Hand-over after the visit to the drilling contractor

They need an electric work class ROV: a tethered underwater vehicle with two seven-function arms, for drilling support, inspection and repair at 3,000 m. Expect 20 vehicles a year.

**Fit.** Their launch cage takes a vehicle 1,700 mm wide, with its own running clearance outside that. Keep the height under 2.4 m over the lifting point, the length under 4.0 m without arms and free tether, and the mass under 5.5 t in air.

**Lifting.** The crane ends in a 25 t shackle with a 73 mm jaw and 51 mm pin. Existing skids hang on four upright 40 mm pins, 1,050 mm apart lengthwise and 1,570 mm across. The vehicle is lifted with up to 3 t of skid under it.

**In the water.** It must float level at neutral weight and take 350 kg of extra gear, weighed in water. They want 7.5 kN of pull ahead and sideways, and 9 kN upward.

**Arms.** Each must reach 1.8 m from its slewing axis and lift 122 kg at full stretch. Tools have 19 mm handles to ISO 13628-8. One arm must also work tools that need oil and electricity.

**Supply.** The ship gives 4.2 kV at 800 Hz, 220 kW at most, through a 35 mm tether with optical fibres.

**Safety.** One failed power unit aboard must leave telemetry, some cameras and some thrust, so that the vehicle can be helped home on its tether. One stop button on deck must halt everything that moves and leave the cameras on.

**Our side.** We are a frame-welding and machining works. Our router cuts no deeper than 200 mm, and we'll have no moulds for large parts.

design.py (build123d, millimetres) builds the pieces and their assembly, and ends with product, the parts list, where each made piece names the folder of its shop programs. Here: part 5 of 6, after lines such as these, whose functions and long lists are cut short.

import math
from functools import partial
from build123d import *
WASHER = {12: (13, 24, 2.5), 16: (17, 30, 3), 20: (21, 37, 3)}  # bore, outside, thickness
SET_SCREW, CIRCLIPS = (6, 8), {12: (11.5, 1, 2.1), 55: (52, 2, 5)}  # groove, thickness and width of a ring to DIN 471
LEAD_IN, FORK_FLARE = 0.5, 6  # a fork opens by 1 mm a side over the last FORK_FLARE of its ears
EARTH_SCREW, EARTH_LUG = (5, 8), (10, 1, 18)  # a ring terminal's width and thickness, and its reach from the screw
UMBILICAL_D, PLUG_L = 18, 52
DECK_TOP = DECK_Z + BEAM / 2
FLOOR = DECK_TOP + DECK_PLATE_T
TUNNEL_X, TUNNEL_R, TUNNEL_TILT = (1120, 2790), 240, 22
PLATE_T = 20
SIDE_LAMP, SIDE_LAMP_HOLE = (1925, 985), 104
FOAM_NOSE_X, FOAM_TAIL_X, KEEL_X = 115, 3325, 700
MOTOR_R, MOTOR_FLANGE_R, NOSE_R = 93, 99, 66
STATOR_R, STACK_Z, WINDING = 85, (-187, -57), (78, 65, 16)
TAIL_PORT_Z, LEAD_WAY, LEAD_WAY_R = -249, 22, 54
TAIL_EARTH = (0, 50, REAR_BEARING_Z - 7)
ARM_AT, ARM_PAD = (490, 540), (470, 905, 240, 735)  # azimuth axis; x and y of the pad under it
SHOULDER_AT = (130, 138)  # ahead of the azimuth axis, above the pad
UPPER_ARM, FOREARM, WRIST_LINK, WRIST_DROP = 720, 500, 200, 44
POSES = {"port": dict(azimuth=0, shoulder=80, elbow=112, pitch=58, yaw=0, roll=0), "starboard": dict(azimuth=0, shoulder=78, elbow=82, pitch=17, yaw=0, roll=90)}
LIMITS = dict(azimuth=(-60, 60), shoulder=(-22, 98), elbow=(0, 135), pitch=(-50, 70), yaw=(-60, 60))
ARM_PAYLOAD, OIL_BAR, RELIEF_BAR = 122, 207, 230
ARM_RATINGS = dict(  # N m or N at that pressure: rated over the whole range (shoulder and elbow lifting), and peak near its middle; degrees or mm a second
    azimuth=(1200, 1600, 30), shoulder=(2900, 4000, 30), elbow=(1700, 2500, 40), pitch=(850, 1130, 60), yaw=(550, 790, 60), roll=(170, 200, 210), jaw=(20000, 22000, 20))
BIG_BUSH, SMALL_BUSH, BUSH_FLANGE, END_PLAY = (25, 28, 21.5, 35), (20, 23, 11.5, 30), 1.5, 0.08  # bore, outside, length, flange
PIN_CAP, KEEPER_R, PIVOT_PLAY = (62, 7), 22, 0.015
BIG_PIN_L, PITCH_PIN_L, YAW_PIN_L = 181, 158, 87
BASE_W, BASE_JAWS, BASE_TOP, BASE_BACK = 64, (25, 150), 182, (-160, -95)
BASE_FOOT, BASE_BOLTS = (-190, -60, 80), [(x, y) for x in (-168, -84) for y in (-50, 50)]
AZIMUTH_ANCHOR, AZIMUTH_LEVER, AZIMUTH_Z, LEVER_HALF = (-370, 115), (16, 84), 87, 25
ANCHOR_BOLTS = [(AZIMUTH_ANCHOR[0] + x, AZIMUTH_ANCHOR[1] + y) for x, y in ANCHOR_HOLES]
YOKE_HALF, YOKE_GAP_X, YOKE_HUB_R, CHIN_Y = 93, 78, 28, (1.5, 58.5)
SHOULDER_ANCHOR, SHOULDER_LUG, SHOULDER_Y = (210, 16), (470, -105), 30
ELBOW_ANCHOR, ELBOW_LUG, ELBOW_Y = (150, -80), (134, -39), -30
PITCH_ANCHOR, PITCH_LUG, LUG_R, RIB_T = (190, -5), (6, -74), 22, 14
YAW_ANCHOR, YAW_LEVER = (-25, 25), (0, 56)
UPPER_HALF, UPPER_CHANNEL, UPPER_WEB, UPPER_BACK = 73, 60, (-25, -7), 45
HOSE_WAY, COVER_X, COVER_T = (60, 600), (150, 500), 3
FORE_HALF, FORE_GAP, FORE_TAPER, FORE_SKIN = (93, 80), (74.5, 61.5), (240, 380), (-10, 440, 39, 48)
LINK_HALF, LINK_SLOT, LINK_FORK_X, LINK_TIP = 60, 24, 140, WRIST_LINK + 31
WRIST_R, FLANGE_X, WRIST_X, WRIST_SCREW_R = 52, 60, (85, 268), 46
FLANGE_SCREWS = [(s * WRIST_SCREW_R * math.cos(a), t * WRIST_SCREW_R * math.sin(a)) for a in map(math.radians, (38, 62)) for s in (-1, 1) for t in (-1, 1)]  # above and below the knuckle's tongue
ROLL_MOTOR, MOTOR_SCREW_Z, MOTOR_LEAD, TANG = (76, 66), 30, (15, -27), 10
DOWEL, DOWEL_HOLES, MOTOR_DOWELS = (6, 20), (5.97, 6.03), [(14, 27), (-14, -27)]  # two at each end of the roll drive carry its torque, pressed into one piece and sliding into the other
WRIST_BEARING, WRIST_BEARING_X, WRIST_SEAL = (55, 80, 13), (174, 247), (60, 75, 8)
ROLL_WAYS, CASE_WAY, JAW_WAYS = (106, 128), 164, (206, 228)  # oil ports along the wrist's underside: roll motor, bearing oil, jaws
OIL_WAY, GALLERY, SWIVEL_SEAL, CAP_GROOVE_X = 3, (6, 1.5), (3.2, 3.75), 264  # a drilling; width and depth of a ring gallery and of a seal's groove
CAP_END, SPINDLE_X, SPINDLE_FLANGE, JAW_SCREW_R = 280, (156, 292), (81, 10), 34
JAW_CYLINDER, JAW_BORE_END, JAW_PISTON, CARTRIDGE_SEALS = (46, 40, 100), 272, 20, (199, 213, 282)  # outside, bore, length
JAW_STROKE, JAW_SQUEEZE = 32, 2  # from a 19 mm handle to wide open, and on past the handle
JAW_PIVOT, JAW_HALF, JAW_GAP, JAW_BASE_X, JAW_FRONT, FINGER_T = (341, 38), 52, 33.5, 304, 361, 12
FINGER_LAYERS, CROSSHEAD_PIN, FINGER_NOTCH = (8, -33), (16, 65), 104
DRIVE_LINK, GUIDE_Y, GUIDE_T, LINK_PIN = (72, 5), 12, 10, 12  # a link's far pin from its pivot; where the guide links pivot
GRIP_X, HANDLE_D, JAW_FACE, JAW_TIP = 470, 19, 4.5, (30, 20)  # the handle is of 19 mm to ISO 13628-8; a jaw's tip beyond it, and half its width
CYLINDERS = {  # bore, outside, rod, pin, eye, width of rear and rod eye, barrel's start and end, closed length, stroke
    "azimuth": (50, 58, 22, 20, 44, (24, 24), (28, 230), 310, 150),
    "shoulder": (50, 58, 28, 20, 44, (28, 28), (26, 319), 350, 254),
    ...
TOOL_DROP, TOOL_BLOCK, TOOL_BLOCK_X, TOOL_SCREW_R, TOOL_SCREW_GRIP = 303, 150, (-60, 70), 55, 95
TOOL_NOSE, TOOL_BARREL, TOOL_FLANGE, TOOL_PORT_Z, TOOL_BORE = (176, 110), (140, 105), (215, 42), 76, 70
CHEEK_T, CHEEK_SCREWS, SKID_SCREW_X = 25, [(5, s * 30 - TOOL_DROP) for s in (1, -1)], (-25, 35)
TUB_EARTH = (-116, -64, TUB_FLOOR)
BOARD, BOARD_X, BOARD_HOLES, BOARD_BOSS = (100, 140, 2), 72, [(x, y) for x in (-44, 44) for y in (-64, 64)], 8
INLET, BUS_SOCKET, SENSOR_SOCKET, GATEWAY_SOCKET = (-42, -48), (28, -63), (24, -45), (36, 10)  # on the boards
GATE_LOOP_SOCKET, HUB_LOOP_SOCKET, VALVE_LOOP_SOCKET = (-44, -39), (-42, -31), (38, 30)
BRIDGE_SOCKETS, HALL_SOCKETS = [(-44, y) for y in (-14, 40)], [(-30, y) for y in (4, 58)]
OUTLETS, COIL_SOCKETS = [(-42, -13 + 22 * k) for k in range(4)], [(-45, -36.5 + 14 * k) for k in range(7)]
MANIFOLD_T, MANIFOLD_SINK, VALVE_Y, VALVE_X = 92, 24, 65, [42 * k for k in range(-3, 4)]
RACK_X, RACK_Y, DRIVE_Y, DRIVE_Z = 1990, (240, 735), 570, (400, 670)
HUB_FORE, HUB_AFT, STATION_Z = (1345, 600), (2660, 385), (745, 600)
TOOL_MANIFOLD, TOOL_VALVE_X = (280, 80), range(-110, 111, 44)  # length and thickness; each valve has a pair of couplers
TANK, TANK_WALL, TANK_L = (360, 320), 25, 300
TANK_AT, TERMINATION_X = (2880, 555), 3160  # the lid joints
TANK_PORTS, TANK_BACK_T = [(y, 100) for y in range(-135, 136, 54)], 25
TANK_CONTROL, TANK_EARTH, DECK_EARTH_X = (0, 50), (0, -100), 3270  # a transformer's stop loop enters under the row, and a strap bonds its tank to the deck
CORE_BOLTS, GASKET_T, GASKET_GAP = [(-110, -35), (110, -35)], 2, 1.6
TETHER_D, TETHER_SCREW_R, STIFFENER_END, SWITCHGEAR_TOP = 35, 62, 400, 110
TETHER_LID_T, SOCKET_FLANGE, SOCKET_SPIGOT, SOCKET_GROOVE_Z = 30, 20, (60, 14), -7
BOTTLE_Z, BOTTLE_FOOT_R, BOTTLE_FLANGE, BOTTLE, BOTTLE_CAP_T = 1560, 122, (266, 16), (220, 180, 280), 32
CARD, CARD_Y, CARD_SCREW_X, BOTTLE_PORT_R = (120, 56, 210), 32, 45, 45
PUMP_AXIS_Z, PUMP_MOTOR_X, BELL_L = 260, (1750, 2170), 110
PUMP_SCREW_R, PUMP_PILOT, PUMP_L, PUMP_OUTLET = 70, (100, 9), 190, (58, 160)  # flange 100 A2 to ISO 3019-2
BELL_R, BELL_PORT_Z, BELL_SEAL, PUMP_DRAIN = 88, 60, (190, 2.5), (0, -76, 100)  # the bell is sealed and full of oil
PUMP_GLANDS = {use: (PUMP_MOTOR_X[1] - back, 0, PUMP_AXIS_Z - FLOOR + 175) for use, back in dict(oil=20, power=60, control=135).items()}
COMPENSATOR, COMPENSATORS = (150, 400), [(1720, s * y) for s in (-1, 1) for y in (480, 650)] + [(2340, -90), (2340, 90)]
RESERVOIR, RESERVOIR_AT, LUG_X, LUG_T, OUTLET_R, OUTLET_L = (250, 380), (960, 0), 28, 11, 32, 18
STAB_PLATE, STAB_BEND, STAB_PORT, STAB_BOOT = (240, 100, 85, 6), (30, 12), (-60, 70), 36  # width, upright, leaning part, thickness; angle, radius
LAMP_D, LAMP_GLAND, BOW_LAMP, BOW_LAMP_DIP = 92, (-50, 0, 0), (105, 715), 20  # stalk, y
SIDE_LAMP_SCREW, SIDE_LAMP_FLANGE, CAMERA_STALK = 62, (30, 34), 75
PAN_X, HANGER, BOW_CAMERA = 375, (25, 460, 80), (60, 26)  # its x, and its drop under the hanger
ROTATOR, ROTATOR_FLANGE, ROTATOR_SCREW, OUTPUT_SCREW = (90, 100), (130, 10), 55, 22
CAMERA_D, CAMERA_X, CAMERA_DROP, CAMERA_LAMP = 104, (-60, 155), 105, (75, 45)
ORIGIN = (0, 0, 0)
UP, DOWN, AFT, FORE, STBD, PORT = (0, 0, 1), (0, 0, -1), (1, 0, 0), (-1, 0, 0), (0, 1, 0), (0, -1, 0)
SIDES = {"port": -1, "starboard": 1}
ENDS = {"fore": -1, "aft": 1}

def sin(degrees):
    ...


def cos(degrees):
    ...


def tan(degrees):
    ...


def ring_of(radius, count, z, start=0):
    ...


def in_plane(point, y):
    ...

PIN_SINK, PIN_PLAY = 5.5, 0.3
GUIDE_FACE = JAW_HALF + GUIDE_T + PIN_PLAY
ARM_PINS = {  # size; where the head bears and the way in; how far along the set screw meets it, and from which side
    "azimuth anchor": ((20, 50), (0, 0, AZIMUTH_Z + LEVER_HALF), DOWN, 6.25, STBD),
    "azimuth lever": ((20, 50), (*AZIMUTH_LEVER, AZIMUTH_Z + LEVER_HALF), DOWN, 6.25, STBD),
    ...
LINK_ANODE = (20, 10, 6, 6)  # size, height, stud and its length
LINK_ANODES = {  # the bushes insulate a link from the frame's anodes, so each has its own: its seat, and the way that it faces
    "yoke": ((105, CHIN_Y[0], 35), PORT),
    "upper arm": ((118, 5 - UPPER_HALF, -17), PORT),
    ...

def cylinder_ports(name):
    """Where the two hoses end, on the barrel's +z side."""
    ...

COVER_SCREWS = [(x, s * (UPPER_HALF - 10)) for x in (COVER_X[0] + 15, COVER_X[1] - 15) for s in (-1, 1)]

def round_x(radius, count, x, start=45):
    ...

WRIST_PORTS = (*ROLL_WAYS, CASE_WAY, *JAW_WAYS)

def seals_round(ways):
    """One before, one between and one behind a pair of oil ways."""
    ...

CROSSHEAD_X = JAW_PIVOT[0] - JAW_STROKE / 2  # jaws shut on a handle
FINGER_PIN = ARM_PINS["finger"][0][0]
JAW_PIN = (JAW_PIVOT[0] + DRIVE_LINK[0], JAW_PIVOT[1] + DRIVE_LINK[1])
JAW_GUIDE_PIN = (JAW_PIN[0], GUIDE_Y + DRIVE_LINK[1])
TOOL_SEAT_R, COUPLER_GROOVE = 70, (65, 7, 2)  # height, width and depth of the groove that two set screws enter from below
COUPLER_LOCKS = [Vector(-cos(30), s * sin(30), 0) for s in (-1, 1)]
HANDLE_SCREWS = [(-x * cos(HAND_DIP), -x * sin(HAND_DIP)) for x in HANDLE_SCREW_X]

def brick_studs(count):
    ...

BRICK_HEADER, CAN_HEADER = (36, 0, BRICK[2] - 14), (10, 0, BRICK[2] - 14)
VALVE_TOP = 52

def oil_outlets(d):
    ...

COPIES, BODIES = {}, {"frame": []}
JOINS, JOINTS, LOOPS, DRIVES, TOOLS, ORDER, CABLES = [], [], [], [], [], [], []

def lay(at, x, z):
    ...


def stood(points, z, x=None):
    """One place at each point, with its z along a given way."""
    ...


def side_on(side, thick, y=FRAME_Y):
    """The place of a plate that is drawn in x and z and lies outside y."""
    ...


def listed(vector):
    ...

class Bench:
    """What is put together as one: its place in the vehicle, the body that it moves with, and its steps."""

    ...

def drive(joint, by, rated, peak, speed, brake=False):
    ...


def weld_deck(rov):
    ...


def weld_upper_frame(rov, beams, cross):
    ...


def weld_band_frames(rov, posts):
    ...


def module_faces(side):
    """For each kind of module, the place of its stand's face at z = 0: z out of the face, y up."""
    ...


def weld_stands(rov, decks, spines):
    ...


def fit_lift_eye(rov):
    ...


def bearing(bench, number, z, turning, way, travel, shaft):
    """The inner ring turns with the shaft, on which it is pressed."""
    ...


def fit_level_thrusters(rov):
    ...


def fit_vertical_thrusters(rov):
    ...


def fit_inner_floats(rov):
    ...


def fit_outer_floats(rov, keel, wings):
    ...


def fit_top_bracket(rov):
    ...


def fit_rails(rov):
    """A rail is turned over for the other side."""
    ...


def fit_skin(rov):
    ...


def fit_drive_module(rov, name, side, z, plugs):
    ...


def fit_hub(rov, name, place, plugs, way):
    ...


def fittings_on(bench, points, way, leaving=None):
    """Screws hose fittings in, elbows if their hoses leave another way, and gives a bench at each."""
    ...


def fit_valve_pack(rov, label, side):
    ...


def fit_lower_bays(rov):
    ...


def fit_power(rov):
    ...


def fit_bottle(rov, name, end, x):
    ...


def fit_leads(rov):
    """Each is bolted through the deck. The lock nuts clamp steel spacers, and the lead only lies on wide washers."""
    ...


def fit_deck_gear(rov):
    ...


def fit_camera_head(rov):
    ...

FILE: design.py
# ---------------------------------------------------------------- arms
def pivot(bench, pin, at, way, length):
    """A capped pin that goes in along way, and its two keeper screws."""
    cap = bench.moved(lay(at, AFT, -Vector(way)))
    cap.put(pin, Location(), UP, length + 10)
    cap.screws("Cap screw M6x16", [(s * KEEPER_R, 0, PIN_CAP[1]) for s in (-1, 1)], DOWN)


def bushes(bench, piece, link, at, axis, half):
    for s in (-1, 1):
        bench.put(piece, stood([Vector(at) + Vector(axis) * s * half], Vector(axis) * s), Vector(axis) * s, 30, press=link)


def clevis_pin(bench, name):
    """The pin, and the set screw that keeps it from turning or walking out."""
    (d, length), at, way, along, side = ARM_PINS[name]
    at, way, side = Vector(at), Vector(way), Vector(side)
    bench.put(f"Clevis pin {d}x{length}", stood([at], -way), -way, length + 10)
    bench.screws("Set screw M{}x{}".format(*SET_SCREW), [at + way * along + side * (d / 2 - 0.015 + SET_SCREW[1])], -side, [side * 60])


def link_anode(bench, link):
    at, way = LINK_ANODES[link]
    bench.put("Link anode", stood([at], way), way, LINK_ANODE[3] + 2)


def clipped_pin(bench, at, half):
    """Right through a parallel jaw and its links."""
    pin = bench.put(f"Clip pin {LINK_PIN}x{round(2 * half) + 4}", Pos(*at, half), UP, 2 * half + 20)
    bench.put("Circlip 12", Pos(*at, -half - 1.05), DOWN, 20, snap=pin)


def cylinder(bench, label, joint, near, anchor, far, lug, pin, way):
    """Lays a cylinder from a pin of the near link to one of the far link. It comes along way, in the bench's axes."""
    name, start, end = f"{label} {joint}", near.point(anchor), far.point(lug)
    line, closed, stroke = end - start, *CYLINDERS[joint][7:]
    barrel = Bench(bench.name, lay(start, line, line.cross(near.way(pin))), f"{name} barrel", bench.steps)
    rod = barrel.moved(Pos(line.length, 0, 0), f"{name} rod")
    copies = bench.step([barrel.copy(f"{joint.capitalize()} barrel"), rod.copy(f"{joint.capitalize()} rod")], way, 200)
    barrel.joint(f"{name} anchor", near.body, ORIGIN, STBD)
    rod.joint(f"{name} stroke", barrel.body, ORIGIN, AFT, (closed - line.length, closed + stroke - line.length), "slide")
    rod.loop(rod.body, far.body, ORIGIN, STBD)
    drive(name, copies, *ARM_RATINGS[joint], True)
    return barrel


def fit_jaws(hand, label, plate):
    """Two pairs of heeled plates, worked by the crosshead pin. Gives each pair's bench, with its origin on the pivot."""
    pairs = []
    for finger, turn in (("upper", 0), ("lower", 180)):
        half = hand.moved(Rot(turn, 0, 0))
        pair = half.aside(f"{finger} finger", Pos(*JAW_PIVOT), f"{label} {finger} finger")
        first = pair.put(plate, Pos(0, 0, FINGER_LAYERS[1]))
        hub = pair.put("Finger hub", Pos(0, 0, FINGER_LAYERS[1] + FINGER_T), UP, 10, weld=first)
        second = pair.put(plate, Pos(0, 0, FINGER_LAYERS[0]), UP, 10, weld=hub)
        pair.put("Finger spacer", Pos(0, 0, FINGER_LAYERS[0] + FINGER_T), UP, 10, weld=second)
        for d, at in [(FINGER_PIN, (0, 0))] + [(LINK_PIN, DRIVE_LINK)] * (plate == "Drive link"):
            pair.put(f"Jaw bush {d}", Pos(*at, FINGER_LAYERS[1]), DOWN, 20, press=first)
            pair.put(f"Jaw bush {d}", Pos(*at, FINGER_LAYERS[0]), UP, 35, press=second)
        half.fit(pair, STBD, 150)
        pair.joint(pair.body, hand.body, ORIGIN, UP)
        heel = (-JAW_STROKE / 2, -JAW_PIVOT[1], 0)
        pair.loop(pair.body, f"{label} crosshead", heel, UP, heel)
        pairs.append((half, pair))
    return pairs


def fit_guide_links(half, pair):
    near, links = Vector(JAW_PIVOT[0], GUIDE_Y), []
    for face, s in (("first", 1), ("second", -1)):
        link = half.moved(body=pair.body.replace("finger", f"{face} guide"))
        link.put("Guide link", Pos(near + Vector(0, 0, s * (JAW_HALF + GUIDE_FACE) / 2 - GUIDE_T / 2)), (0, 0, s), 20)
        clevis_pin(half, f"{face} guide")
        link.joint(link.body, half.body, near, UP)
        links.append(link)
    return links


def fit_parallel_jaw(half, pair, links):
    jaw = half.moved(body=pair.body.replace("finger", "jaw"))
    block = jaw.put("Parallel jaw", Location(), STBD, 80)
    clipped_pin(jaw, JAW_PIN, JAW_HALF + PIN_PLAY)
    clipped_pin(jaw, JAW_GUIDE_PIN, GUIDE_FACE)
    jaw.joint(jaw.body, pair.body, (*JAW_PIN, 0), UP)
    for link in links:
        link.loop(link.body, jaw.body, (*JAW_GUIDE_PIN, 0), UP)
    return jaw, block


def fit_gripper(upper, lower):
    """The parallel jaws, with the tool changer's handle laid between them."""
    upper, lower = ((*side, fit_guide_links(*side)) for side in (upper, lower))
    jaw, block = fit_parallel_jaw(*lower)
    jaw.put("Tool handle", Pos(GRIP_X, 0, 0) * Rot(90, 0, 0), PORT, 60, rests=block)
    fit_parallel_jaw(*upper)
    return jaw


def o_rings(bench, piece, places, way):
    """Rolled on one by one, the farthest first."""
    for z in sorted(places, reverse=way == DOWN):
        bench.put(piece, Pos(0, 0, z), way, 120)


def build_wrist(knuckle, lever, label):
    """Puts the roll drive and the jaws on the knuckle."""
    along = lay(ORIGIN, STBD, AFT)
    hand = knuckle.moved(Rot(POSES[label]["roll"], 0, 0), f"{label} hand")
    fixed, turning = knuckle.moved(along), hand.moved(along)
    dowel, sunk = "Dowel {}x{}".format(*DOWEL), DOWEL[1] / 2
    fixed.put(dowel, [Pos(*p, WRIST_X[0] - sunk) for p in MOTOR_DOWELS], UP, DOWEL[1], press=lever)
    motor = fixed.step([fixed.copy("Roll motor", Rot(0, 0, 90)), turning.copy("Roll shaft")], UP, 30)
    knuckle.screws("Cap screw M8x40", [(FLANGE_X, 0, s * MOTOR_SCREW_Z) for s in (-1, 1)], AFT)
    o_rings(fixed, "O-ring 73x2", seals_round(ROLL_WAYS), UP)
    fixed.put("Wrist housing", Location(), UP, 100)
    knuckle.screws("Cap screw M6x35", [(FLANGE_X, *p) for p in FLANGE_SCREWS], AFT)
    ports = fittings_on(knuckle, [(x, 0, 1 - WRIST_R) for x in WRIST_PORTS], DOWN, (-cos(45), sin(45), 0))

    cap = fixed.aside("cap")
    ring = cap.put("Wrist cap")
    cap.put("Shaft seal 60", lay((0, 0, CAP_END - LEAD_IN), AFT, DOWN), UP, 20, press=ring)
    o_rings(cap, "O-ring 77x2", [CAP_GROOVE_X], DOWN)
    swivel = fixed.aside("swivel")
    swivel.put("Swivel gland")
    for piece in ("Swivel seal", "O-ring 77x2"):
        o_rings(swivel, piece, seals_round(JAW_WAYS), DOWN)
    cartridge, crosshead = turning.aside("cartridge"), hand.moved(body=f"{label} crosshead")
    ram = cartridge.step([cartridge.copy("Jaw cylinder"), cartridge.copy("Jaw rod", body=crosshead.body)], None, 0)
    o_rings(cartridge, "O-ring 43x2", CARTRIDGE_SEALS, DOWN)

    core = turning.aside("spindle")
    spindle = core.put("Spindle")
    core.put(dowel, [Pos(*p) for p in ring_of(JAW_SCREW_R, 2, SPINDLE_X[1] - sunk)], UP, DOWEL[1], press=spindle)
    core.fit(cap, DOWN, 140)
    bearing(core.moved(body=fixed.body), 61911, WRIST_BEARING_X[1], hand.body, DOWN, 120, spindle)
    core.fit(swivel, DOWN, 110)
    bearing(core.moved(body=fixed.body), 61911, WRIST_BEARING_X[0], hand.body, DOWN, 40, spindle)
    core.put("Circlip 55", Pos(0, 0, WRIST_BEARING_X[0] - 2), DOWN, 30, snap=spindle)
    core.fit(cartridge, UP, 110)
    fixed.fit(core, UP, 120)
    fixed.screws("Cap screw M6x16", ring_of(WRIST_SCREW_R, 4, CAP_END - 6.5, 45), DOWN)

    body = hand.put("Jaw body", Location(), AFT, 60)
    link_anode(hand, "jaw body")
    link_anode(knuckle, "knuckle")
    hand.screws("Cap screw M6x16", round_x(JAW_SCREW_R, 4, JAW_BASE_X - 6.5), FORE)
    pairs = fit_jaws(hand, label, "Finger" if label == "port" else "Drive link")
    for half, _ in pairs:
        clevis_pin(half, "finger")
    crosshead.put("Crosshead pin", Pos(CROSSHEAD_X, 0, -CROSSHEAD_PIN[1] / 2), UP, 100, press=ram[1:])
    jaw = fit_gripper(*pairs) if label == "starboard" else None

    hand.joint(f"{label} roll", knuckle.body, ORIGIN, AFT)
    crosshead.joint(f"{label} jaw", hand.body, (CROSSHEAD_X, 0, 0), AFT, (-JAW_SQUEEZE, JAW_STROKE), "slide")
    drive(f"{label} roll", motor, *ARM_RATINGS["roll"], True)
    drive(f"{label} jaw", ram, *ARM_RATINGS["jaw"], True)
    TOOLS.append({"on": body[0], "at": listed(hand.point((GRIP_X, 0, 0))), "payload_kg": ARM_PAYLOAD})
    return jaw, ports


def fit_arm(rov, label, side):
    """Built from the hand inward, each link with the cylinder that lies in it."""
    pose = POSES[label]
    base = rov.aside(f"{label} arm", lay((ARM_AT[0], side * ARM_AT[1], DECK_TOP + PLATE_T), FORE, UP))
    link = lambda near, name, place: Bench(f"{label} {name}", near.at * place, f"{label} {name}")
    yoke = link(base, "yoke", Rot(0, 0, pose["azimuth"]))
    upper = link(yoke, "upper arm", Pos(SHOULDER_AT[0], 0, SHOULDER_AT[1]) * Rot(0, -pose["shoulder"], 0))
    fore = link(upper, "forearm", Pos(UPPER_ARM, 0, 0) * Rot(0, pose["elbow"], 0))
    wrist = link(fore, "wrist link", Pos(FOREARM, 0, 0) * Rot(0, pose["pitch"], 0))
    knuckle = link(wrist, "knuckle", Pos(WRIST_LINK, 0, -WRIST_DROP) * Rot(0, 0, pose["yaw"]))
    for joint, near, far, axis in (("azimuth", base, yoke, UP), ("shoulder", yoke, upper, PORT), ("elbow", upper, fore, STBD), ("pitch", fore, wrist, STBD), ("yaw", wrist, knuckle, UP)):
        far.joint(f"{label} {joint}", near.body, ORIGIN, axis, [limit - pose[joint] for limit in LIMITS[joint]])
    on_bench = lambda bench, link: Bench(bench.name, link.at, link.body, bench.steps)
    barrels = {}

    lever = knuckle.put("Knuckle")
    jaw, wrist_ports = build_wrist(knuckle, lever, label)
    bushes(knuckle, "Bush 20", lever, ORIGIN, UP, LINK_SLOT - BUSH_FLANGE)

    fork = wrist.put("Wrist link")
    link_anode(wrist, "wrist link")
    bushes(wrist, "Bush 20", fork, ORIGIN, STBD, LINK_HALF)
    wrist.fit(knuckle, AFT, 100)
    pivot(wrist, "Yaw pin", (WRIST_LINK, 0, 0), DOWN, YAW_PIN_L)
    barrels["yaw"] = cylinder(wrist, label, "yaw", wrist, (*YAW_ANCHOR, -WRIST_DROP), knuckle, (*YAW_LEVER, 0), DOWN, STBD)
    clevis_pin(wrist, "yaw anchor")
    clevis_pin(on_bench(wrist, knuckle), "yaw lever")
    barrels["pitch"] = cylinder(wrist, label, "pitch", fore, in_plane(PITCH_ANCHOR, ELBOW_Y), wrist, in_plane(PITCH_LUG, ELBOW_Y), PORT, DOWN)
    clevis_pin(wrist, "pitch lug")

    fore.put("Forearm")
    link_anode(fore, "forearm")
    fore.fit(wrist, AFT, 420)
    pivot(fore, "Pitch pin", (FOREARM, FORE_HALF[1], 0), PORT, PITCH_PIN_L)
    clevis_pin(fore, "pitch anchor")

    beam = upper.put("Upper arm")
    link_anode(upper, "upper arm")
    for x in (0, UPPER_ARM):
        bushes(upper, "Bush 25", beam, (x, 0, 0), STBD, UPPER_HALF)
    upper.put("Hose cover", Pos(0, 0, UPPER_BACK), UP, 10)
    upper.screws("Button screw M6x12", [(*p, UPPER_BACK + COVER_T) for p in COVER_SCREWS], DOWN)
    barrels["shoulder"] = cylinder(upper, label, "shoulder", yoke, in_plane(SHOULDER_ANCHOR, SHOULDER_Y), upper, in_plane(SHOULDER_LUG, SHOULDER_Y), PORT, DOWN)
    clevis_pin(upper, "shoulder lug")
    barrels["elbow"] = cylinder(upper, label, "elbow", upper, in_plane(ELBOW_ANCHOR, ELBOW_Y), fore, in_plane(ELBOW_LUG, ELBOW_Y), PORT, DOWN)
    clevis_pin(upper, "elbow anchor")
    elbow = on_bench(upper, fore)
    elbow.fit(fore, AFT, 300)
    pivot(elbow, "Main pin", (0, FORE_HALF[0], 0), PORT, BIG_PIN_L)
    clevis_pin(elbow, "elbow lug")

    hub = yoke.put("Yoke")
    link_anode(yoke, "yoke")
    bushes(yoke, "Bush 25", hub, (0, 0, sum(BASE_JAWS) / 2), UP, (BASE_JAWS[1] - BASE_JAWS[0]) / 2 - BUSH_FLANGE)
    yoke.fit(upper, AFT, 250)
    pivot(yoke, "Main pin", in_plane(SHOULDER_AT, YOKE_HALF), PORT, BIG_PIN_L)
    clevis_pin(yoke, "shoulder anchor")

    base.put("Arm base")
    base.fit(yoke, AFT, 150)
    pivot(base, "Main pin", (0, 0, BASE_TOP), DOWN, BIG_PIN_L)
    barrels["azimuth"] = cylinder(base, label, "azimuth", base, (*AZIMUTH_ANCHOR, AZIMUTH_Z), yoke, (*AZIMUTH_LEVER, AZIMUTH_Z), DOWN, STBD)
    clevis_pin(on_bench(base, yoke), "azimuth lever")
    base.put("Anchor block", Pos(*AZIMUTH_ANCHOR), FORE, 100)
    clevis_pin(base.moved(Pos(*AZIMUTH_ANCHOR)), "azimuth anchor")
    rov.fit(base, [(0, 0, 5), (-1000, 0, 0)])
    for bolts, clear in ((BASE_BOLTS, [(0, 0, 200)]), (ANCHOR_BOLTS, [(0, 0, 50), (-55, 0, 0), (0, 0, 150)])):
        rov.bolts("Bolt M16x45", "Washer M16", WASHER[16][2], [base.point((*p, BASE_JAWS[0])) for p in bolts], DOWN, [*clear, (0, -side * ARM_AT[1], 0), (-1000, 0, 0)])
    return dict(pose=pose, base=base, upper=upper, fore=fore, wrist=wrist, knuckle=knuckle, jaw=jaw, barrels=barrels, wrist_ports=wrist_ports)


def hang_tool(rov, arm):
    """The tool changer hangs plumb from its handle in the starboard jaws."""
    tool = rov.aside("tool changer", Pos(arm["jaw"].point((GRIP_X, 0, 0))), arm["jaw"].body)
    axis, half = tool.moved(Pos(0, 0, -TOOL_DROP)), TOOL_BLOCK / 2
    axis.put("Tool block")
    front, back = axis.moved(lay((TOOL_BLOCK_X[0], 0, 0), UP, FORE)), axis.moved(lay((TOOL_BLOCK_X[1], 0, 0), UP, AFT))
    nose = front.put("Tool nose", Location(), UP, 20)
    front.screws("Cap screw M8x35", ring_of(TOOL_SCREW_R, 4, 20, 45), DOWN)
    front.put("Tool coupler", Location(), UP, 100, press=nose)
    for way in COUPLER_LOCKS:
        front.screws("Set screw M{}x{}".format(*SET_SCREW), [way * (TOOL_SEAT_R + 0.04 - COUPLER_GROOVE[2] + SET_SCREW[1]) + Vector(0, 0, COUPLER_GROOVE[0])], -way, [way * 40])
    back.put("Tool barrel", Location(), UP, 20)
    back.screws("Cap screw M8x110", ring_of(TOOL_SCREW_R, 4, TOOL_SCREW_GRIP, 45), DOWN)
    gland = back.moved(stood([(TOOL_BARREL[0] / 2 - 7, 0, TOOL_PORT_Z)], AFT)[0])
    gland.put("Umbilical gland", Location(), UP, 20)
    axis.put("Tool skid", Pos(0, 0, -half - PLATE_T), DOWN, 50)
    axis.screws("Cap screw M8x35", [(x, 0, -half - PLATE_T) for x in SKID_SCREW_X], UP)
    for s in (-1, 1):
        tool.put("Tool cheek", side_on(s, CHEEK_T, half), (0, s, 0), 60)
        tool.screws("Cap screw M10x40", [(x, s * (half + CHEEK_T), z) for x, z in CHEEK_SCREWS], (0, -s, 0))
    rov.fit(tool, DOWN, 180)
    for s in (-1, 1):
        rov.moved(tool.at, tool.body).screws("Cap screw M10x40", [(x, s * (half + CHEEK_T), z) for x, z in HANDLE_SCREWS], (0, -s, 0))
    return gland, front


def lay_out():
    rov = Bench("vehicle")
    beams, cross, decks, stab = weld_deck(rov)
    spines, posts = weld_upper_frame(rov, beams, cross)
    weld_band_frames(rov, posts)
    weld_stands(rov, decks, spines)
    fit_lift_eye(rov)
    fit_leads(rov)
    ends = dict(bell=fit_deck_gear(rov), stab=stab.moved(Pos(*STAB_PORT, STAB_PLATE[3])))
    ends["stab"].put("Tool stab", Location(), UP, STAB_BOOT + 5)
    ends["tanks"], ends["tank control"], ends["tank oil"], ends["tether"] = fit_power(rov)
    ends["bottles"] = {end: fit_bottle(rov, f"{place} bottle", end, x) for (place, end), x in zip(ENDS.items(), TUNNEL_X)}
    ends["tool supply"], ends["tool couplers"], ends["inertial"] = fit_lower_bays(rov)
    for label, s in SIDES.items():
        faces, motors, feeds = module_faces(s), ["Motor"] * 2, ["Power", "Signal"]
        drives = [fit_drive_module(rov, f"{label} {level} drive", s, z, plugs) for level, z, plugs in zip(("lower", "upper"), DRIVE_Z, (motors + feeds, feeds + motors))]
        ends["drives", s], ends["drive oil", s] = zip(*drives)
        for (place, end), z in zip(ENDS.items(), STATION_Z):
            hub, plugs = f"{place} hub", (["Signal"] * 3 + ["Power"])[::end]
            ends[hub, s], ends[f"{hub} oil", s] = fit_hub(rov, f"{label} {hub}", faces[hub] * Pos(0, z, 0) * Rot(0, 0, 90 + 90 * s), plugs, [(0, s * 600, 0)])
        ends["pack", s], ends["pack oil", s], ends["valves", s], ends["pack supply", s] = fit_valve_pack(rov, label, s)
    ends["level"] = fit_level_thrusters(rov)
    keel, wings = fit_inner_floats(rov)
    ends["vertical"] = fit_vertical_thrusters(rov)
    fit_outer_floats(rov, keel, wings)
    fit_top_bracket(rov)
    ends["camera"] = fit_camera_head(rov)
    fit_skin(rov)
    fit_rails(rov)
    for label, s in SIDES.items():
        ends["arm", s] = fit_arm(rov, label, s)
    ends["tool"] = hang_tool(rov, ends["arm", 1])
    ORDER.extend(rov.steps)
    return ends


# ---------------------------------------------------------------- cables and hoses: corners joined by straight runs and round bends
RUBBER, LEAD_YELLOW, EARTH = "black rubber", "#f2c517 rubber", "#8fb81e plastic"
POWER_D, BUS_D, DATA_D, LINE_D = 20, 12, 8, 5
HOSE_D, SUCTION_D, THIN_HOSE_D = 16, 32, 9  # the thin hose has a bore of 5 mm
LANE_Y, STERN_LANE_X, BAY_CORNER_X = 188, 3345, KEEL_X - 12  # the harness is tied along the columns
LINE_PITCH, FIRST_LANE, SIDE_LANE = 9.5, 4.5, 104  # the arm's lines lie side by side, in its links or beside them
TOOL_LEAD = [(-470, 350, 700), (-430, -120, 60), (-220, -380, 8), (420, -150, 20)]
TETHER_END = (4700, -300, 1254)
VALVE_ORDER = ("azimuth", "shoulder", "jaw", "roll", "yaw", "pitch", "elbow")
# The thin hoses and the stop loop are tied to the frame; a lead is the straight length at a terminal
OIL_RUNS = {  # compensator, its outlet and lead; corners on the starboard side; lead at the housing
    "lower drive": ((1, 4, 110), [(1592, 680, 345), (1660, 700, 345), (1660, 745, 195), (1795, 745, 195)], 49),
    "upper drive": ((1, 0, 70), [(1632, 590, 540)], 90),
    "fore hub": ((1, 3, 120), [(1580, 670, 500), (1480, 670, 500), (1480, 810, 500)], 40),
    "aft hub": ((1, 1, 30), [(1670, 550, 190), (1670, 550, 110), (2840, 550, 110), (2840, 550, 430), (2840, 440, 430), (2910, 440, 430)], 50),
    "port pack": ((1, 2, 110), [(1590, 710, 150), (950, 710, 150)], 30),
    "starboard pack": ((1, 2, 90), [(1610, 630, 580), (1610, 250, 580)], 30),
    "fore level thruster": ((0, 2, 70), [(1630, 460, 220), (1630, 290, 220), (1630, 290, 920), (1090, 290, 920), (1090, 290, 1060)], 110),
    "aft level thruster": ((0, 1, 30), [(1670, 450, 270), (2010, 450, 270), (2010, 290, 270), (2010, 290, 870), (3190, 290, 870)], 120),
    "fore vertical thruster": ((0, 4, 30), [(1670, 510, 110), (1290, 510, 110), (1290, 510, 866), (1290, 300, 866), (1094, 300, 866), (1094, 300, 1130), (1094, 660, 1260)], 130),
    "aft vertical thruster": ((0, 0, 60), [(1640, 240, 210), (1640, 240, 750), (1640, 170, 750), (2690, 170, 750), (2690, 305, 750), (2816, 305, 750), (2816, 305, 1130), (2816, 660, 1260)], 130),
    "transformer": ((2, 4, 50), [(2270, 305, 190), (2270, 305, 480), (3030, 305, 480)], 30),
    "termination box": ((2, 0, 30), [(2290, 90, 1210), (2290, 0, 1210), (2820, 0, 1210), (2820, 0, 1370)], 80),
    "pump motor": ((2, 0, 30), [(2290, 0, 210), (2290, 0, 460)], 30),
    "bell housing": ((2, 3, 70), [(2252, 170, 152), (1690, 170, 152), (1690, 170, 430)], 45),
}
STOP_RUNS = {  # for each side: lead at the aft hub, corners, lead at the unit
    -1: {"pack": (120, [(2320, -440, 500), (2320, -190, 500), (950, -190, 500)], 70)},
    1: {"pack": (100, [(2340, 330, 620), (1970, 330, 620), (1970, 330, 870), (1970, 730, 870), (1250, 730, 870), (1250, 730, 650)], 30),
        "pump": (40, [(2400, 440, 550), (2400, 290, 550), (2035, 290, 550), (2035, 290, 465)], 30)},
}
TOOL_RUNS = [(60, [(950, -375, 120), (862, -375, 120)], 30), (60, [(950, 60, 365), (950, -230, 365), (862, -230, 365)], 30)]
# Behind each arm its lines hang in an S, which pays out as the arm stretches
BIGHT_X, BIGHT_TOP, LEAST_BIGHT = (-285, -200, -115), 610, 85  # its three legs and its crest on the arm's base, and its depth at full stretch
TAKE_UP = dict(shoulder=2.4, elbow=1.7, pitch=2.2)  # mm of line that a degree of folding sets free


def on(bench, *points):
    return [(bench.body, bench.point(p)) for p in points]


def fixed(*points):
    return [("frame", Vector(p)) for p in points]


def out_of(port, lead, length=PLUG_L):
    """The first two corners of a cable that leaves a connector or fitting."""
    return on(port, (0, 0, length), (0, 0, length + lead))


def nozzle(bench, at, way, lead):
    return on(bench, at, Vector(at) + Vector(way) * lead)


def elbow_of(fitting, lead):
    return nozzle(fitting, (14, 0, 16), AFT, lead)


def boot_of(stab, at, lead):
    """The corners of one of the three lines behind the tool's stab."""
    return nozzle(stab, (*at, -STAB_BOOT), DOWN, lead)


def place_of(piece, index=0, body="frame"):
    return Bench(piece, COPIES[piece][index], body)


def earth_end(near, lead):
    """The corners of a wire at the earth terminal that lies nearest to a point."""
    place = min(COPIES["Earth lug"], key=lambda place: (place.position - near).length)
    return nozzle(Bench("earth", place), (EARTH_LUG[2], 0, EARTH_LUG[0] / 4 + 0.2), AFT, lead)


def cable(d, start, between, end, finish=RUBBER):
    """start and end are both listed from their terminal outward."""
    corners = [*start, *between, *end[::-1]]
    points = [p for _, p in corners]
    runs = [b - a for a, b in zip(points, points[1:])]
    ways = [run.normalized() for run in runs]
    turns = [0, *(tan(a.get_angle(b) / 2) for a, b in zip(ways, ways[1:])), 0]
    fits = [run.length / max(a + b, 1e-6) for run, a, b in zip(runs, turns, turns[1:])]
    through = [(corners[0][0], points[0], ways[0])]
    for k, (body, corner) in list(enumerate(corners))[1:-1]:
        reach = turns[k] * min(fits[k - 1], fits[k], 40 * d if finish == LEAD_YELLOW else 6 * d)
        through += [(body, corner - ways[k - 1] * reach, ways[k - 1]), (body, corner + ways[k] * reach, ways[k])]
    through.append((corners[-1][0], points[-1], ways[-1]))
    kept = [stop for stop, following in zip(through, through[1:]) if (stop[1] - following[1]).length > 1] + through[-1:]
    CABLES.append({"d": d, "finish": finish, "through": [[body, [round(c, 1) for c in p], listed(way)] for body, p, way in kept]})


def outward(ports, side):
    return sorted(ports, key=lambda port: side * port.point(ORIGIN).Y)


def on_side(side):
    return lambda *points: fixed(*[(x, side * y, z) for x, y, z in points])


def run_power(ends, s):
    """High voltage to a transformer, its 700 V feeders, and the motor cables of one side."""
    here = on_side(s)
    tank, box = outward(ends["tanks"][s], s), outward(ends["tanks"][0], s)
    lower, upper = ends["drives", s]
    pump = nozzle(place_of("Pump motor"), PUMP_GLANDS["power"], UP, 113)
    socket = boot_of(ends["stab"], (-5, 5), 44) + fixed((934, 65, 548))

    def feeder(port, z, lane, between, end, d=POWER_D):
        y = s * port.point(ORIGIN).Y
        cable(d, out_of(port, STERN_LANE_X - port.point((0, 0, PLUG_L)).X), here((STERN_LANE_X, y, z), (STERN_LANE_X, lane, z), *between), end)

    feeder(tank[0], 492, 135, [(2690, 135, 492)], out_of(box[5], 98))
    feeder(tank[1], 520, LANE_Y, [], out_of(lower[2], 165))
    feeder(tank[2], 548, 70, [] if s > 0 else [(1500, 70, 548)], pump if s > 0 else socket, POWER_D if s > 0 else BUS_D)
    feeder(tank[3], 576, LANE_Y, [(1400, LANE_Y, 576), (1200, 375, 720)], out_of(ends["fore hub", s][0], 45), BUS_D)
    feeder(tank[4], 604, LANE_Y, [], out_of(upper[0], 165))
    feeder(tank[5], 669, LANE_Y, [(2350, LANE_Y, 669)], out_of(ends["aft hub", s][3], 93), BUS_D)

    strap = [earth_end(Vector(x, s * TANK_AT[1], FLOOR), 45) for x in (TANK_AT[0], DECK_EARTH_X)]
    cable(LINE_D, strap[0], [], strap[1], EARTH)

    for end, level_port, vertical_port, lane in ((-1, lower[0], lower[1], 160), (1, upper[2], upper[3], LANE_Y)):
        lead, gap = s * level_port.point((0, 0, PLUG_L)).Y - lane, TUNNEL_X[end > 0] - end * 26
        level, vertical = ends["level"][end, s][0], ends["vertical"][end, s][0]
        cable(POWER_D, out_of(level_port, lead), [], on(level, (30, 0, 46), ((s * level.point(ORIGIN).Y - lane) / cos(45), 0, 46)))
        rising = here((gap - end * 190, lane, 820), (gap, 330, 820), (gap, 330, 1130), (gap, 660, 1260))
        cable(POWER_D, out_of(vertical_port, lead), rising, nozzle(vertical, (30, 0, 46), AFT, 110))


def run_signals(ends, s):
    """24 V, data and the stop loop of one side; cables that share a plug are moulded into it."""
    here = on_side(s)
    fore, aft, box = ends["fore hub", s], ends["aft hub", s], outward(ends["tanks"][0], s)
    lower, upper = ends["drives", s]
    for port, between in ((lower[3], [(2200, 305, 469)]), (upper[1], [])):
        cable(BUS_D, out_of(aft[2], 63), here((2380, 305, 623), *between), out_of(port, 48))
    cable(DATA_D, out_of(box[4], 148), here((2640, 81, 640), (2410, 300, 640)), out_of(aft[2], 33))
    cable(DATA_D, out_of(ends["tank control"][s], 43), here((3300, 330, 305), (2350, 330, 305), (2350, 330, 623)), out_of(aft[2], 93))
    for unit, (lead, between, last) in STOP_RUNS[s].items():
        end = out_of(ends["pack", s][3], last) if unit == "pack" else nozzle(place_of("Pump motor"), PUMP_GLANDS["control"], UP, last)
        cable(DATA_D, out_of(aft[2], lead), fixed(*between), end)
    pack = out_of(ends["pack", s][1], 60)
    cable(BUS_D, out_of(fore[1], 125 if s < 0 else 60), fixed((1040, pack[1][1].Y, 690)) if s < 0 else fixed((1050, 520, 722), (1050, pack[1][1].Y, 722)), pack)

    for end, hub, x, beyond in ((-1, fore[3], 1590, [(1590, 100, 868), (1300, 250, 868)]), (1, aft[0], 2320, [(2320, 100, 500)])):
        port = outward(ends["bottles"][end][:2], s)[1]
        cable(BUS_D, out_of(port, 64), here((x, 100, 1400), *beyond), out_of(hub, 60))

    bow = place_of("Bow lamp", s > 0).moved(Pos(0, 0, BOW_LAMP[0]) * Rot(0, -BOW_LAMP_DIP, 0))
    bay = here((150, 490, 1372), (640, 165, 1372), (BAY_CORNER_X, 165, 1300), (BAY_CORNER_X, 165, 865), (1000, 165, 865))
    cable(DATA_D, nozzle(bow, LAMP_GLAND, FORE, 45), bay, out_of(fore[2], 110))
    cable(DATA_D, nozzle(place_of("Side lamp", s > 0), LAMP_GLAND, FORE, 30), here((SIDE_LAMP[0], 711, 900), (2080, 711, 900), (2140, 711, 860), (2400, 711, 860)), out_of(aft[1], 43))
    dome = out_of(place_of("Dome camera", s > 0), -150, -12)
    cable(DATA_D, dome, here((1480, 420, 872), (1200, 330, 872)) if s < 0 else here((2420, 600, 760)), out_of(fore[3], 85) if s < 0 else out_of(aft[1], 30))

def run_sensors(ends):
    """The tether with its two fibres, and the leads of the instruments and the camera head."""
    cable(TETHER_D, out_of(ends["tether"], 1000, SWITCHGEAR_TOP - TANK_L - GASKET_GAP - TETHER_LID_T), [], fixed(TETHER_END), LEAD_YELLOW)
    gland, coupler = ends["tool"]
    inside = on(coupler, ORIGIN) + on(gland, (0, 0, 7 - TOOL_BARREL[0] / 2), (0, 0, -9), (0, 0, 34), (0, 0, 230))
    cable(UMBILICAL_D, inside, fixed(*TOOL_LEAD), out_of(ends["stab"], 160), LEAD_YELLOW)
    box = outward(ends["tanks"][0], 1)
    (cage, fore_fibre), (doppler, aft_fibre) = (ends["bottles"][end][2:] for end in (-1, 1))
    cable(DATA_D, out_of(box[2], 130), fixed((2300, -20, 1195), (1625, -20, 1195)), out_of(fore_fibre, 99))
    cable(DATA_D, out_of(box[3], 130), fixed((2285, 32, 1195)), out_of(aft_fibre, 99))
    cable(DATA_D, out_of(place_of("Doppler log"), 180, 180), fixed((2350, -12, 455), (2350, -12, 1450)), out_of(doppler, 34))
    for index in range(len(TOOL_VALVE_X)):
        start, y = out_of(place_of("Tool valve", index), 25 + LINE_D * index, VALVE_TOP), -175 - LINE_D * index
        cable(LINE_D, start, fixed((start[1][1].X, y, start[1][1].Z), (start[1][1].X, y, 440)), out_of(ends["pack", -1][0], 30))
    level = nozzle(place_of("Reservoir"), (RESERVOIR[1], 0, RESERVOIR[0] - 40), AFT, 40)
    cable(LINE_D, level, fixed((1380, -40, 490), (1950, -40, 490)), nozzle(place_of("Pump motor"), PUMP_GLANDS["control"], UP, 55))
    cable(DATA_D, nozzle(ends["inertial"], (-160, 0, 70), FORE, 95), [], out_of(ends["pack", 1][0], 38))

    for (piece, at), lane in zip((("Stereo camera", (-45, 0, 44)), *((name, (-22, 0, 25)) for name in ("Sonar", "Beacon", "Depth sensor"))), (5, -5, 15, -15)):
        start = nozzle(place_of(piece), at, FORE, 40)
        cable(DATA_D, start, fixed((start[1][1].X + 70, lane, 1845), (1400, lane, 1845), (1566, lane + 32, 1845)), out_of(cage, 40))

    pan, tilt, camera = ends["camera"]
    camera_lamp = place_of("Camera lamp", body=tilt.body)
    leads = [
        (nozzle(place_of("Bow camera"), (-40, 0, BOW_CAMERA[1]), FORE, 60), [(290, -90, 1379), (480, -90, 1379)]),
        (nozzle(place_of("Rotator case"), (-ROTATOR[0] / 2, 0, 55), FORE, 60), []),
        (nozzle(place_of("Rotator case", 1, pan.body), (0, ROTATOR[0] / 2, 50), STBD, 50), [(560, -40, 1080)]),
        (nozzle(camera, (CAMERA_X[0] - 20, 0, 0), FORE, 50), [(570, -10, 960)]),
        (nozzle(camera_lamp, Vector(LAMP_GLAND) + Vector(0, 0, CAMERA_STALK), FORE, 110), [(560, 60, 1000)]),
    ]
    for (start, slack), y in zip(leads, (-55, -45, -35, -25, 25)):
        hub = out_of(ends["fore hub", 1 if y > 0 else -1][2], 150)
        cable(DATA_D, start, fixed(*slack, (620, y, 1350), (BAY_CORNER_X, y, 1350), (BAY_CORNER_X, y, 865), (920, y, 865)), hub)


def run_oil(ends):
    """The working oil from the pump to the valve packs and the tool's valves, and back; the pump's case drains to the reservoir."""
    pump, strainer, store = map(place_of, ("Pump", "Oil filter", "Reservoir"))
    cable(SUCTION_D, on(pump, (0, 0, PUMP_L)), [], on(store, (RESERVOIR[1], 0, PUMP_AXIS_Z - FLOOR)))
    cable(HOSE_D, on(pump, (PUMP_OUTLET[0] + 20, 0, PUMP_OUTLET[1])), [], on(strainer, (0, -40, PUMP_AXIS_Z - FLOOR)))
    cable(BUS_D, nozzle(pump, PUMP_DRAIN, PORT, 80), [], nozzle(store, (300, 0, RESERVOIR[0] + 8), UP, 63))
    blocks = (  # fittings, their hoses' leads, a corner of the supply, and where the return enters the reservoir
        (ends["tool supply"], 70, 70, (1300, -LANE_Y, 420), 1220), (ends["pack supply", -1], 167, 127, (960, -110, 500), 1100), (ends["pack supply", 1], 167, 127, (960, 110, 500), 1140))
    for k, ((supply, back), lead, back_lead, corner, x) in enumerate(blocks):
        cable(HOSE_D, nozzle(strainer, (0, 20 * (k - 1), 260), UP, 70 + 25 * k), fixed(corner), out_of(supply, lead, 38))
        cable(HOSE_D, nozzle(store, (x - RESERVOIR_AT[0], 0, RESERVOIR[0] + 8), UP, 120), [], out_of(back, back_lead, 38))
    for coupler, at, (lead, between, last) in zip(ends["tool couplers"][-2:], ((7, 3), (0, -8)), TOOL_RUNS):
        cable(THIN_HOSE_D, boot_of(ends["stab"], at, lead), fixed(*between), out_of(coupler, last, 38))


def compensator_outlet(store, outlet, lead, side):
    """store counts a side's compensators: inner, outer, aft."""
    at = [p for p in COMPENSATORS if p[1] * side > 0][store]
    return nozzle(Bench("compensator", Pos(*at, FLOOR)), oil_outlets(COMPENSATOR[0])[side * outlet], FORE, lead)


def run_compensation(ends, s):
    """Every flat-walled or shaft-sealed housing is full of oil, and a compensator keeps it 0.7 bar over the sea."""
    straight = lambda fitting: lambda lead: out_of(fitting, lead, 38)
    housings = {
        "lower drive": straight(ends["drive oil", s][0]), "upper drive": straight(ends["drive oil", s][1]), "transformer": straight(ends["tank oil"][s]),
        **{f"{place} hub": straight(ends[f"{place} hub oil", s]) for place in ENDS},
        **{f"{place} {kind} thruster": partial(elbow_of, ends[kind][end, s][1]) for place, end in ENDS.items() for kind in ("level", "vertical")},
    }
    if s < 0:
        housings.update({"port pack": straight(ends["pack oil", s]), "termination box": straight(ends["tank oil"][0])})
    else:
        housings.update({"starboard pack": straight(ends["pack oil", s]), "bell housing": straight(ends["bell"]), "pump motor": partial(nozzle, place_of("Pump motor"), PUMP_GLANDS["oil"], UP)})
    for name, end in housings.items():
        source, between, last = OIL_RUNS[name]
        d, finish = (BUS_D, LEAD_YELLOW) if name.endswith("drive") else (THIN_HOSE_D, RUBBER)
        cable(d, compensator_outlet(*source, s), on_side(s)(*between), end(last), finish)


def run_arm_lines(ends, s):
    """Two hoses for each function, a position sensor's lead for each but the jaw, and the wrist's case drain, by which the reservoir also compensates it.
    The lines slide in the upper arm's hose way, and their bight behind the arm holds all that its joints take up at full stretch."""
    arm = ends["arm", s]
    base, upper, fore, wrist, knuckle = (arm[link] for link in ("base", "upper", "fore", "wrist", "knuckle"))
    elbows = sorted(ends["valves", s], key=lambda elbow: -base.way(STBD).dot(elbow.point(ORIGIN)))
    socket = out_of(ends["pack", s][2], 28)

    def lay_line(function, line, way, end):
        if line < 2:
            return cable(THIN_HOSE_D, elbow_of(elbows[2 * VALVE_ORDER.index(function) + line], 108 - 30 * line), way, end)
        cable(LINE_D, socket + fixed(*[(x, socket[1][1].Y, 745) for x in (socket[1][1].X - 45, 790)]), way, end)

    def bight(y, o=0):
        """o steps a second layer of lines clear of the first."""
        spare = sum(TAKE_UP[joint] * (arm["pose"][joint] - LIMITS[joint][0]) for joint in TAKE_UP)
        (down, up, again), low = BIGHT_X, BIGHT_TOP - LEAST_BIGHT - spare / 2
        return on(base, (down + o, y, low + o), (up - o, y, low + o), (up - o, y, BIGHT_TOP + o), (again + o, y, BIGHT_TOP + o))

    def cylinder_end(joint, line):
        first, second = cylinder_ports(joint)
        return nozzle(arm["barrels"][joint], (first, second, (first[0] + 22, 0, first[2] - 1.5))[line], UP, 48 if joint == "yaw" else 32)

    def through_arm(lane, layer):
        y, o = FIRST_LANE + LINE_PITCH * lane, 10 * layer
        return (bight(y, o) + on(base, (o - 100, y, 260 + o)) + on(upper, (80 + o, y, 85), (135 + o, y, 10 + o), (515 + o / 2, y, 10 + o), (590 + o / 2, y, o - 55), (660 + o, y, o - 55))
                + on(fore, (120, y, o - 10), (280, y, o - 10)) + on(wrist, (o - 70, y, o - 121)))

    for line in range(3):
        step = LINE_PITCH * line
        lay_line("azimuth", line, on(base, (-260, 190 + step, 420)), cylinder_end("azimuth", line))
        for joint, y in (("shoulder", SIDE_LANE + step), ("elbow", -SIDE_LANE - step)):
            end = cylinder_end(joint, line)
            beside = end[1][1] + upper.way(STBD) * (y - upper.way(STBD).dot(end[1][1] - upper.point(ORIGIN)))
            lay_line(joint, line, bight(y) + on(base, (-60, y, 240)) + on(upper, (110, y, 20)), end + [(end[1][0], beside)])
        lane, end = (0, 2, 1)[line], cylinder_end("pitch", line)
        under = on(arm["barrels"]["pitch"], ((20, 100, 40)[line], ELBOW_Y - FIRST_LANE - LINE_PITCH * lane, 74))
        lay_line("pitch", line, through_arm(lane, 0)[:-2] + under, end)
        end = cylinder_end("yaw", line)
        below = end[1][1] + wrist.way(DOWN) * 77
        ahead = wrist.way(AFT).dot(below - wrist.point(ORIGIN)) - 25
        lay_line("yaw", line, through_arm(5 - lane, 0) + on(wrist, (ahead, FIRST_LANE + LINE_PITCH * (5 - lane), -121)) + [(wrist.body, below)], end)

    lay_line("roll", 2, through_arm(0, 1), on(knuckle, (WRIST_X[0], *MOTOR_LEAD), (45, *MOTOR_LEAD), (45, FIRST_LANE, -67)))
    for lane, (port, use) in enumerate(zip(arm["wrist_ports"], (("roll", 1), ("roll", 0), None, ("jaw", 1), ("jaw", 0))), 1):
        end = elbow_of(port, (LINE_PITCH * (lane + 1)) / sin(45))
        end += [(knuckle.body, end[1][1] + knuckle.way(FORE) * (WRIST_PORTS[lane - 1] - LINE_PITCH * lane - 60))]
        if use:
            lay_line(*use, through_arm(lane, 1), end)
        else:
            outlet = nozzle(place_of("Reservoir"), oil_outlets(RESERVOIR[0])[-s], FORE, 40)
            cable(THIN_HOSE_D, outlet, on_side(s)((902, 160, 238), (790, 160, 238), (790, 160, 690), (790, 470, 690)) + through_arm(lane, 1), end)


# ---------------------------------------------------------------- wires inside the housings
POLES, PHASES, SIGNAL, CAN = ("red plastic", "black plastic"), ("brown plastic", "black plastic", "grey plastic"), "white plastic", "green plastic"
CORE_D, SIGNAL_D, LOOM_Z = 3.5, 2.5, 62  # the looms arch so high over the boards


def behind(port, lead=24):
    return out_of(port, -lead, -14)


def lug(brick, stud_at, way=FORE):
    return nozzle(brick, Vector(stud_at) + Vector(0, 0, CORE_D / 2), way, 22)


def header(brick, at=BRICK_HEADER):
    return nozzle(brick, at, UP, 36)


def socket_of(board, at, pole=0):
    return nozzle(board, (at[0], at[1] - 5.08 * pole, BOARD[2]), UP, LOOM_Z - 4 * pole)


def wire(start, end, finish=SIGNAL):
    cable(SIGNAL_D if finish in (SIGNAL, CAN) else CORE_D, start, [], end, finish)


def earth_tub(board, ports):
    """Joins the earth contacts of a module's 700 V connectors to its tub."""
    for port in ports:
        wire(behind(port), earth_end(board.point((TUB_EARTH[0] - BOARD_X, TUB_EARTH[1], 0)), 34), EARTH)


def wire_drive(index, power, control, motors):
    board, studs = place_of("Gate board", index), brick_studs(5)
    for k, motor in enumerate(motors):
        bridge = place_of("Inverter", 2 * index + k)
        for port, at, colour in zip([power] * 2 + [motor] * 3, studs, POLES + PHASES):
            wire(behind(port), lug(bridge, at), colour)
        wire(header(bridge), socket_of(board, BRIDGE_SOCKETS[k]))
        wire(behind(motor), socket_of(board, HALL_SOCKETS[k]))
    earth_tub(board, [power, *motors])
    for at in (INLET, BUS_SOCKET, GATE_LOOP_SOCKET):
        wire(behind(control), socket_of(board, at))


def wire_hub(index, power, outputs):
    """The middle connector carries two of the four fused circuits. The switch hands out Ethernet, and turns it into CAN for the boards."""
    board, converter, switch = (place_of(piece, index) for piece in ("Switch board", "Converter", "Ethernet switch"))
    studs = brick_studs(4)
    earth_tub(board, [power])
    for pole, colour in enumerate(POLES):
        wire(behind(power), lug(converter, studs[pole]), colour)
        wire(lug(converter, studs[2 + pole], AFT), socket_of(board, INLET, pole), colour)
        wire(lug(switch, brick_studs(2)[pole], AFT), socket_of(board, GATEWAY_SOCKET, pole / 2), colour)
        for port, at in zip([*outputs, outputs[1]], OUTLETS):
            wire(behind(port), socket_of(board, at, pole), colour)
    for port in outputs:
        wire(behind(port), header(switch))
    for far_end in (*map(behind, outputs), socket_of(board, BUS_SOCKET)):
        wire(far_end, header(switch, CAN_HEADER), CAN)
    if index == 0:  # the stop loop comes in from the port valve pack, and opens the rotators' circuit
        wire(behind(outputs[0]), socket_of(board, HUB_LOOP_SOCKET))


def wire_pack(index, ports):
    board, (spare, supply, sensors, stop) = place_of("Valve board", index), ports
    for port, at in ((supply, INLET), (supply, BUS_SOCKET), (sensors, SENSOR_SOCKET), *[(spare, SENSOR_SOCKET)] * index):
        wire(behind(port), socket_of(board, at))
    past_valve = behind(stop, 6) + on(board, (-207, 40, 32))
    if index == 0:  # hands 24 V, CAN and the stop loop on to the tool's valves
        wire(past_valve, behind(spare))
        wire(past_valve, behind(supply))  # the stop loop goes on to the fore hub
    wire(past_valve, socket_of(board, VALVE_LOOP_SOCKET))
    for k, at in enumerate(COIL_SOCKETS):
        wire(nozzle(board, (VALVE_X[k] - BOARD_X, VALVE_Y - 16, 50), PORT, 20), socket_of(board, at))


def wire_housings(ends):
    for index in range(len(COPIES["Stator"])):
        motor = place_of("Stator", index)
        for k, colour in enumerate((*PHASES, SIGNAL)):
            y = CORE_D * (k - 1.5)
            wire(on(motor, (MOTOR_FLANGE_R - 17, y, TAIL_PORT_Z), (LEAD_WAY_R - 2, y, TAIL_PORT_Z)), nozzle(motor, (WINDING[1], y, STACK_Z[0] - 8), FORE, 13), colour)
        wire(on(motor, (MOTOR_FLANGE_R - 17, 0, TAIL_PORT_Z + 4), (LEAD_WAY_R, 0, TAIL_PORT_Z + 4)), earth_end(motor.point(TAIL_EARTH), 18), EARTH)
    for side, unit, top, spread in ((-1, place_of("Transformer"), 75, 0.9), (1, place_of("Transformer", 1), 75, 0.9), (0, place_of("Switchgear"), 50, 0.55)):
        for port, (y, _) in zip(ends["tanks"][side], TANK_PORTS):
            cable(DATA_D, behind(port, 36), [], nozzle(unit, (-spread * y, top, 90), STBD, 100 - top))
        if side:
            cable(LINE_D, behind(ends["tank control"][side], 25), [], nozzle(unit, (0, 65, 60), DOWN, 20), SIGNAL)
    for port in ends["bottles"][-1] + ends["bottles"][1]:
        start, end = behind(port, BOTTLE[2] + BOTTLE_CAP_T - CARD[2] - 29)
        cable(LINE_D, [start], [], [end], SIGNAL)
    for index, s in enumerate((-1, 1)):
        lower, upper = ends["drives", s]
        wire_drive(2 * index, lower[2], lower[3], lower[:2][::-s])
        wire_drive(2 * index + 1, upper[0], upper[1], upper[2:][::-s])
        fore, aft = ends["fore hub", s], ends["aft hub", s]
        wire_hub(2 * index, fore[0], fore[1:])
        wire_hub(2 * index + 1, aft[3], aft[:3])
        wire_pack(index, ends["pack", s])


def run_cables(ends):
    run_sensors(ends)
    run_oil(ends)
    wire_housings(ends)
    for s in (-1, 1):
        run_power(ends, s)
        run_signals(ends, s)
        run_compensation(ends, s)
        run_arm_lines(ends, s)


# ================================================================ what each piece is
NAVY, WHITE, YELLOW, BLACK = "#1d3f80 plastic", "#eef3f6 plastic", "#f5b316 plastic", "#17191c paint"
FRAME_GREY, BRIGHT, GUNMETAL = "#aab2b8 paint", "aluminium", "#3a3f45 paint"
AL, SS, PIN_STEEL = "aluminium 6061-T6", "stainless steel 316", "stainless steel 17-4PH"
PIVOT_STEEL, PIVOT_HRC = "stainless steel 420", 38
MADE = [  # material, finish, pieces
    (AL, FRAME_GREY, "Deck beam, Cross beam, Stern beam, Bow beam, Notch beam, Column, Brace, Spine, Spine tie, Outrigger, Outer beam, Diagonal, Front post, Middle post, Stern post"),
    (AL, FRAME_GREY, "Nose stub, Nose upright, Tail upright, Band bar, Fore deck, Aft deck, Port arm pad, Starboard arm pad, Bulkhead, Lift beam, Lift plate, Thruster bracket, Camera hanger"),
    (AL, FRAME_GREY, "Girder, Float block, Drive rack, Hub stand, Pack stand, Post gusset, Termination floor, Cage side, Cage bar, Cage floor"),
    ("aluminium 5052-H32", FRAME_GREY, "Stab plate"),
    (AL, BRIGHT, "Arm base, Anchor block, Yoke, Upper arm, Forearm, Wrist link, Knuckle, Jaw body, Guide link, Valve manifold, Tool manifold"),
    (AL, BRIGHT, "Hose cover, Wrist housing, Wrist cap, Bottle, Bottle foot, Bottle head, Bell housing, Rod spacer"),
    (AL, BLACK, "Motor housing, Seal carrier, Tail bulkhead, Tail dome, Spinner, Saddle, Pan cradle, Tilt plate, Tool block, Tool nose, Tool barrel, Tool cheek, Tool skid"),
    (AL, GUNMETAL, "Tub, Waffle lid, Hub lid, Tank shell, Port tank back, Starboard tank back, Termination tank back, Tank lid, Tether lid"),
    (AL, "#f06a1c paint", "Tool handle"),
    ("aluminium A356", BLACK, "Propeller, Duct"),
    (SS, "stainless steel", "Lift eye, Lift pin, Rod plate, Panel insert, Guard insert, Thruster shaft, Seal sleeve, Grille, Spindle, Tether socket"),
    (PIVOT_STEEL, "stainless steel", "Main pin, Pitch pin, Yaw pin"),
    (SS, "stainless steel", "Finger, Drive link, Finger hub, Finger spacer, Parallel jaw"),
    ("phosphor bronze", "bronze", "Swivel gland"),
    ("HDPE", NAVY, "Port bow plate, Starboard bow plate, Port middle plate, Starboard middle plate, Port stern plate, Starboard stern plate, Band, Wing guard"),
    ("HDPE", WHITE, "Port fairing, Starboard fairing, Centre panel"),
    ("HDPE", "#1c2530 plastic", "Side rail, Bow rail, Stern rail, Runner"),
    ("foam", YELLOW, "Port bow float, Starboard bow float, Port wing float, Starboard wing float, Port stern float, Starboard stern float, Upper float, Lower float, Keel float, Nose float, Tail float, Channel float"),
    ("rubber NBR", "black rubber", "Tank gasket"),
    ("FR4", "green plastic", "Gate board, Switch board, Valve board"),
]
STANDARDS = {"Cap screw": "ISO4762", "Button screw": "ISO7380", "Bolt": "ISO4017", "Nut": "ISO4032", "Lock nut": "ISO7040", "Washer": "ISO7089", "Tie rod": "ROD", "Set screw": "ISO4026", "Dowel": "ISO2338", "O-ring": "ORING"}
